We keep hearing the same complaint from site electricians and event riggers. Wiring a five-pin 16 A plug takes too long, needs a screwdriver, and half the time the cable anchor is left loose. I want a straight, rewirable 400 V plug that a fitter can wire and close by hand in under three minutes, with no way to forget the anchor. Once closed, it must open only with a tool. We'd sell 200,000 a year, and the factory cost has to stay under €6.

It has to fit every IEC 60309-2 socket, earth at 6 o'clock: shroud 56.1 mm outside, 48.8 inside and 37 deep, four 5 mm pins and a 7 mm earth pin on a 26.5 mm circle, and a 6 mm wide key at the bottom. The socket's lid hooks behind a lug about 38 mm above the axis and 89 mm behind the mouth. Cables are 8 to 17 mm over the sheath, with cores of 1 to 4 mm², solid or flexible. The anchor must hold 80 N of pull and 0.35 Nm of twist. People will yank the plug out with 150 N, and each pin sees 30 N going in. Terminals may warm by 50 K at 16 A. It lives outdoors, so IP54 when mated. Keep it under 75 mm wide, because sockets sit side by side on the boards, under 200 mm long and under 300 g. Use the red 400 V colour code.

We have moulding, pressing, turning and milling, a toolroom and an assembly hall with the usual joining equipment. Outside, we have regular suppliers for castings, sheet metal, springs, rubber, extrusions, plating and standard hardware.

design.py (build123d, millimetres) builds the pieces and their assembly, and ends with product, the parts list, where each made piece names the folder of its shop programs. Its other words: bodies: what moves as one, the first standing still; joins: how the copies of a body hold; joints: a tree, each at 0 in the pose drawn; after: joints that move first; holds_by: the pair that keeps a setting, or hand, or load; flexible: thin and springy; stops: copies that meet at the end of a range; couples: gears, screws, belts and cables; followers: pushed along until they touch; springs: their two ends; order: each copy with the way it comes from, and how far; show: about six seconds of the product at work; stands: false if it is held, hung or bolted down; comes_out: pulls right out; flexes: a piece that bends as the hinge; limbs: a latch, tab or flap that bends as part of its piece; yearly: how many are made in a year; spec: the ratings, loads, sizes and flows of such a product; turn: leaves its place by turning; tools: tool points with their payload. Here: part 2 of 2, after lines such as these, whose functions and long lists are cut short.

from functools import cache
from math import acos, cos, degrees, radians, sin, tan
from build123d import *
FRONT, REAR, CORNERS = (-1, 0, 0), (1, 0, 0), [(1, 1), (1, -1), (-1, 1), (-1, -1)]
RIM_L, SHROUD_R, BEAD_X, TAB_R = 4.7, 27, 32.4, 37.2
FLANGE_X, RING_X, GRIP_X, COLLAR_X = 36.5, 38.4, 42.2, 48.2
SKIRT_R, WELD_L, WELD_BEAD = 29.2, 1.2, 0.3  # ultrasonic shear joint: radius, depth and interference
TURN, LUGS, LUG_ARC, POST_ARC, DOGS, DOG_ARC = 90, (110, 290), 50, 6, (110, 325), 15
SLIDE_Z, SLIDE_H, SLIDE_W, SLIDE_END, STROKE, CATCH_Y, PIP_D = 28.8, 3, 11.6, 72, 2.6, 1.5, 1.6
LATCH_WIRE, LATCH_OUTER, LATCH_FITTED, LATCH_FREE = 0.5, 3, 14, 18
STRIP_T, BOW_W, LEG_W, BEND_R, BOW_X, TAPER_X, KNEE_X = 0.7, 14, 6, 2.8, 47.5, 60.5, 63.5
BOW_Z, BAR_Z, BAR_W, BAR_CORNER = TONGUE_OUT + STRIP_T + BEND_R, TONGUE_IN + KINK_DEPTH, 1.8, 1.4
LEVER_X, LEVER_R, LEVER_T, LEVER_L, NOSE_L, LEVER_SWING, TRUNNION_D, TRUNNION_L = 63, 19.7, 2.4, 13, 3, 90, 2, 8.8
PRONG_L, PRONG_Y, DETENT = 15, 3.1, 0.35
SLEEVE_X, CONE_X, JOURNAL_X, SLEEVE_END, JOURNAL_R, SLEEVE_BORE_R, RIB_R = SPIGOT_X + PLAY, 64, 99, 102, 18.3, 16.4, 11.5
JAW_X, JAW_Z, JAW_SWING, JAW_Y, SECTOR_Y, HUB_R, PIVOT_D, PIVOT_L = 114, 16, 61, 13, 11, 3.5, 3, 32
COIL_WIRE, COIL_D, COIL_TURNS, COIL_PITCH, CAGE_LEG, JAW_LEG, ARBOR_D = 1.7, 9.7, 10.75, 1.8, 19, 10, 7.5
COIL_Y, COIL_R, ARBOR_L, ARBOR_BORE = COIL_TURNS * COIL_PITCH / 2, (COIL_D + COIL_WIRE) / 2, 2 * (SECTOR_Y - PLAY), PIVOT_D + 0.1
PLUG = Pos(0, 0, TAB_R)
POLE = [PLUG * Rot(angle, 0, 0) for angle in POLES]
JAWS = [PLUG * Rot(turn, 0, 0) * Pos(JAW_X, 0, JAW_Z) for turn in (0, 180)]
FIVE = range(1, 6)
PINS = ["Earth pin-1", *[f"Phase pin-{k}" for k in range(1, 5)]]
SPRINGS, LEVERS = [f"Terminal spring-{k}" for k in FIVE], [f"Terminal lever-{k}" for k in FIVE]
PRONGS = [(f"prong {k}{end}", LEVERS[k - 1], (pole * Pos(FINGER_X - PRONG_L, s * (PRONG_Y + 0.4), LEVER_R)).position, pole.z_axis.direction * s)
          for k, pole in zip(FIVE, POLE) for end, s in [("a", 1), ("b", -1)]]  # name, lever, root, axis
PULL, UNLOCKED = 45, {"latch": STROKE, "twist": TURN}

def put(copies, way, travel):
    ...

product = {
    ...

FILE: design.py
    "joins": [["Voltage ring-1", "Grip-1", "weld"],  # ultrasonic
              ["Joint seal-1", "Voltage ring-1", "press"],  # pinched by the groove's nibs
              ["Tail cap-1", "Grip-1", "snap"]],
    "joints": [
        {"name": "pull", "type": "slide", "on": "front", "moves": "sleeve", "at": [SLEEVE_X, 0, TAB_R], "axis": REAR, "range": [0, PULL], "after": UNLOCKED, "comes_out": True},
        {"name": "twist", "type": "hinge", "on": "sleeve", "moves": "grip", "at": [SLEEVE_X, 0, TAB_R], "axis": REAR, "range": [0, TURN], "after": {"latch": STROKE},
         "holds_by": ["Locking slide-1", "Front housing-1"]},
        {"name": "latch", "type": "slide", "on": "grip", "moves": "slide", "at": [SLIDE_END, 0, TAB_R + SLIDE_Z], "axis": FRONT, "range": [0, STROKE]},
        {"name": "upper jaw", "type": "hinge", "on": "grip", "moves": "upper jaw", "at": [JAW_X, 0, TAB_R + JAW_Z], "axis": [0, 1, 0], "range": [0, JAW_SWING + 1]},  # takes a round of 7 to 18
        {"name": "lower jaw", "type": "hinge", "on": "grip", "moves": "lower jaw", "at": [JAW_X, 0, TAB_R - JAW_Z], "axis": [0, 1, 0], "range": [-JAW_SWING - 1, 0]},
        *[{"name": f"lever {k}", "type": "hinge", "on": "front", "moves": f"lever {k}", "at": (pole * Pos(LEVER_X, 0, LEVER_R)).position, "axis": -pole.y_axis.direction,
           "range": [0, LEVER_SWING], "after": {**UNLOCKED, "pull": PULL}, "holds_by": [SPRINGS[k - 1], LEVERS[k - 1]]}  # when raised; folded, the prongs hold it
          for k, pole in zip(FIVE, POLE)],
        *[{"name": f"loop {k}", "type": "hinge", "on": "front", "moves": f"loop {k}", "at": (pole * Pos(BOW_X, 0, BOW_Z)).position, "axis": pole.y_axis.direction,
           "range": [0, 13], "flexes": SPRINGS[k - 1]} for k, pole in zip(FIVE, POLE)]],  # the loop bends while its resting leg stays on the tongue
    "limbs": [{"name": name, "of": "Pin plate-1", "box": [root - PLUG.position + (0.3, -1.8, -1.8), root - PLUG.position + (PRONG_L + 1, 1.8, 1.8)], "at": root, "axis": axis, "range": [0, 1.7]}
              for name, _, root, axis in PRONGS],
    "stops": [
        *[{"joint": "twist", "at": at, "between": ["Voltage ring-1", "Front housing-1"]} for at in (0, TURN)],
        {"joint": "latch", "at": 0, "between": ["Locking slide-1", "Grip-1"]}, {"joint": "latch", "at": STROKE, "between": ["Locking slide-1", "Voltage ring-1"]},
        {"joint": "pull", "at": 0, "between": ["Voltage ring-1", "Front housing-1"]}, {"joint": "upper jaw", "at": 0, "between": ["Cable jaw-1", "Jaw cage-1"]},
        *[{"joint": f"lever {k}", "at": at, "between": [LEVERS[k - 1], "Contact carrier-1"]} for k in FIVE for at in (0, LEVER_SWING)]],
    "followers": [{"joint": "upper jaw", "between": ["Cable jaw-1", "Drive sleeve-1"], "toward": -1},
                  *[{"joint": f"loop {k}", "between": [SPRINGS[k - 1], LEVERS[k - 1]], "toward": -1} for k in FIVE],
                  *[{"joint": name, "between": [name, lever], "toward": -1} for name, lever, _, _ in PRONGS]],
    "couples": [{"follows": "lower jaw", "drive": "upper jaw", "ratio": -1, "between": ["Cable jaw-2", "Cable jaw-1"]}],
    "springs": [
        {"copy": "Slide spring-1", "from": ["grip", [GRIP_X + WELD_L, 0, TAB_R + SLIDE_Z]], "to": ["slide", [GRIP_X + WELD_L + LATCH_FITTED, 0, TAB_R + SLIDE_Z]]},
        *[{"copy": f"Jaw spring-{k}", "from": ["grip", (place * Pos(CAGE_LEG, -COIL_Y, -COIL_D / 2)).position], "to": [f"{side} jaw", (place * Pos(COIL_D / 2, COIL_Y, -JAW_LEG)).position]}
          for k, place, side in zip((1, 2), JAWS, ("upper", "lower"))]],
    "order": [
        {"put": ["Front housing-1"]},
        *[{"group": f"contact {k}", "steps": [{"put": [PINS[k - 1]]}, put([SPRINGS[k - 1]], REAR, 25)]} for k in FIVE],
        {"group": "insert", "steps": [{"put": ["Contact carrier-1"]}, put(LEVERS, FRONT, 35), *[put([f"@contact {k}"], FRONT, 25) for k in FIVE]]},
        put(["@insert"], REAR, 55), put(["Pin plate-1"], FRONT, 60), put(["Carrier screw-1"], REAR, 35),
        *[{"group": f"coil {k}", "steps": [{"put": [f"Jaw spring-{k}"]}, put([f"Spring arbor-{k}"], [0, 1, 0], 25)]} for k in (1, 2)],
        {"group": "clamp", "steps": [  # each coil is hooked in by its legs, pressed down between the sectors and pinned
            {"put": ["Jaw cage-1"]},
            *[step for k, side in [(1, 1), (2, -1)]
              for step in (put([f"Cable jaw-{k}"], [0, 0, side], 30), put([f"@coil {k}"], [0, 0, side], 25), put([f"Jaw pivot-{k}"], [0, 1, 0], 40))]]},
        {"group": "latch", "steps": [{"put": ["Locking slide-1"]}, put(["Stem seal-1"], REAR, 8), put(["Slide spring-1"], FRONT, 18)]},
        {"group": "rear half", "steps": [
            {"put": ["Grip-1"]}, put(["@clamp"], FRONT, 95), put(["Drive sleeve-1"], FRONT, 70), put(["@latch"], FRONT, 45), put(["Voltage ring-1"], FRONT, 10),
            put(["Joint seal-1"], FRONT, 5), put(["Cable seal-1"], REAR, 30), put(["Tail cap-1"], REAR, 25)]},
        {**put(["@rear half"], REAR, PULL), "turn": {"at": [0, 0, TAB_R], "axis": REAR, "angle": TURN}}],  # the sleeve is first cocked to its open stop with a pegged mandrel, and stands still during this turn
    "show": [
        {"move": {"latch": STROKE}, "seconds": 0.4}, {"move": {"twist": TURN}, "seconds": 1}, {"move": {"pull": PULL}, "seconds": 0.9},
        {"move": {f"lever {k}": LEVER_SWING for k in FIVE}, "seconds": 0.8}, {"move": {f"lever {k}": 0 for k in FIVE}, "seconds": 0.8},
        {"move": {"pull": 0}, "seconds": 0.9}, {"move": {"twist": 0}, "seconds": 1}, {"move": {"latch": 0}, "seconds": 0.3}],
    "stands": False,
    "spec": {
        "mates": [["Front housing-1", "CEE 16 5 plug"]],
        "swap": {"pull": REAR, "grip": "Grip-1", "live": False, "tools": False},  # once the socket's lid is lifted off the lug
        "volts": 400, "amps": 16, "hz": 50, "ka": 10, "watts_lost": 1, "ip": 54,  # the fault current behind a fuse; IP54 when wired and mated
        "grams": 206, "size": [171.5, 65, 74.5],
        "loads": [{"on": "Grip-1", "newtons": 150, "way": REAR}, {"on": "Jaw cage-1", "newtons": 80, "way": REAR},  # unplugging, a pull on the cable, plugging in
                  *[{"on": copy, "newtons": 30, "way": REAR} for copy in PINS]]}}
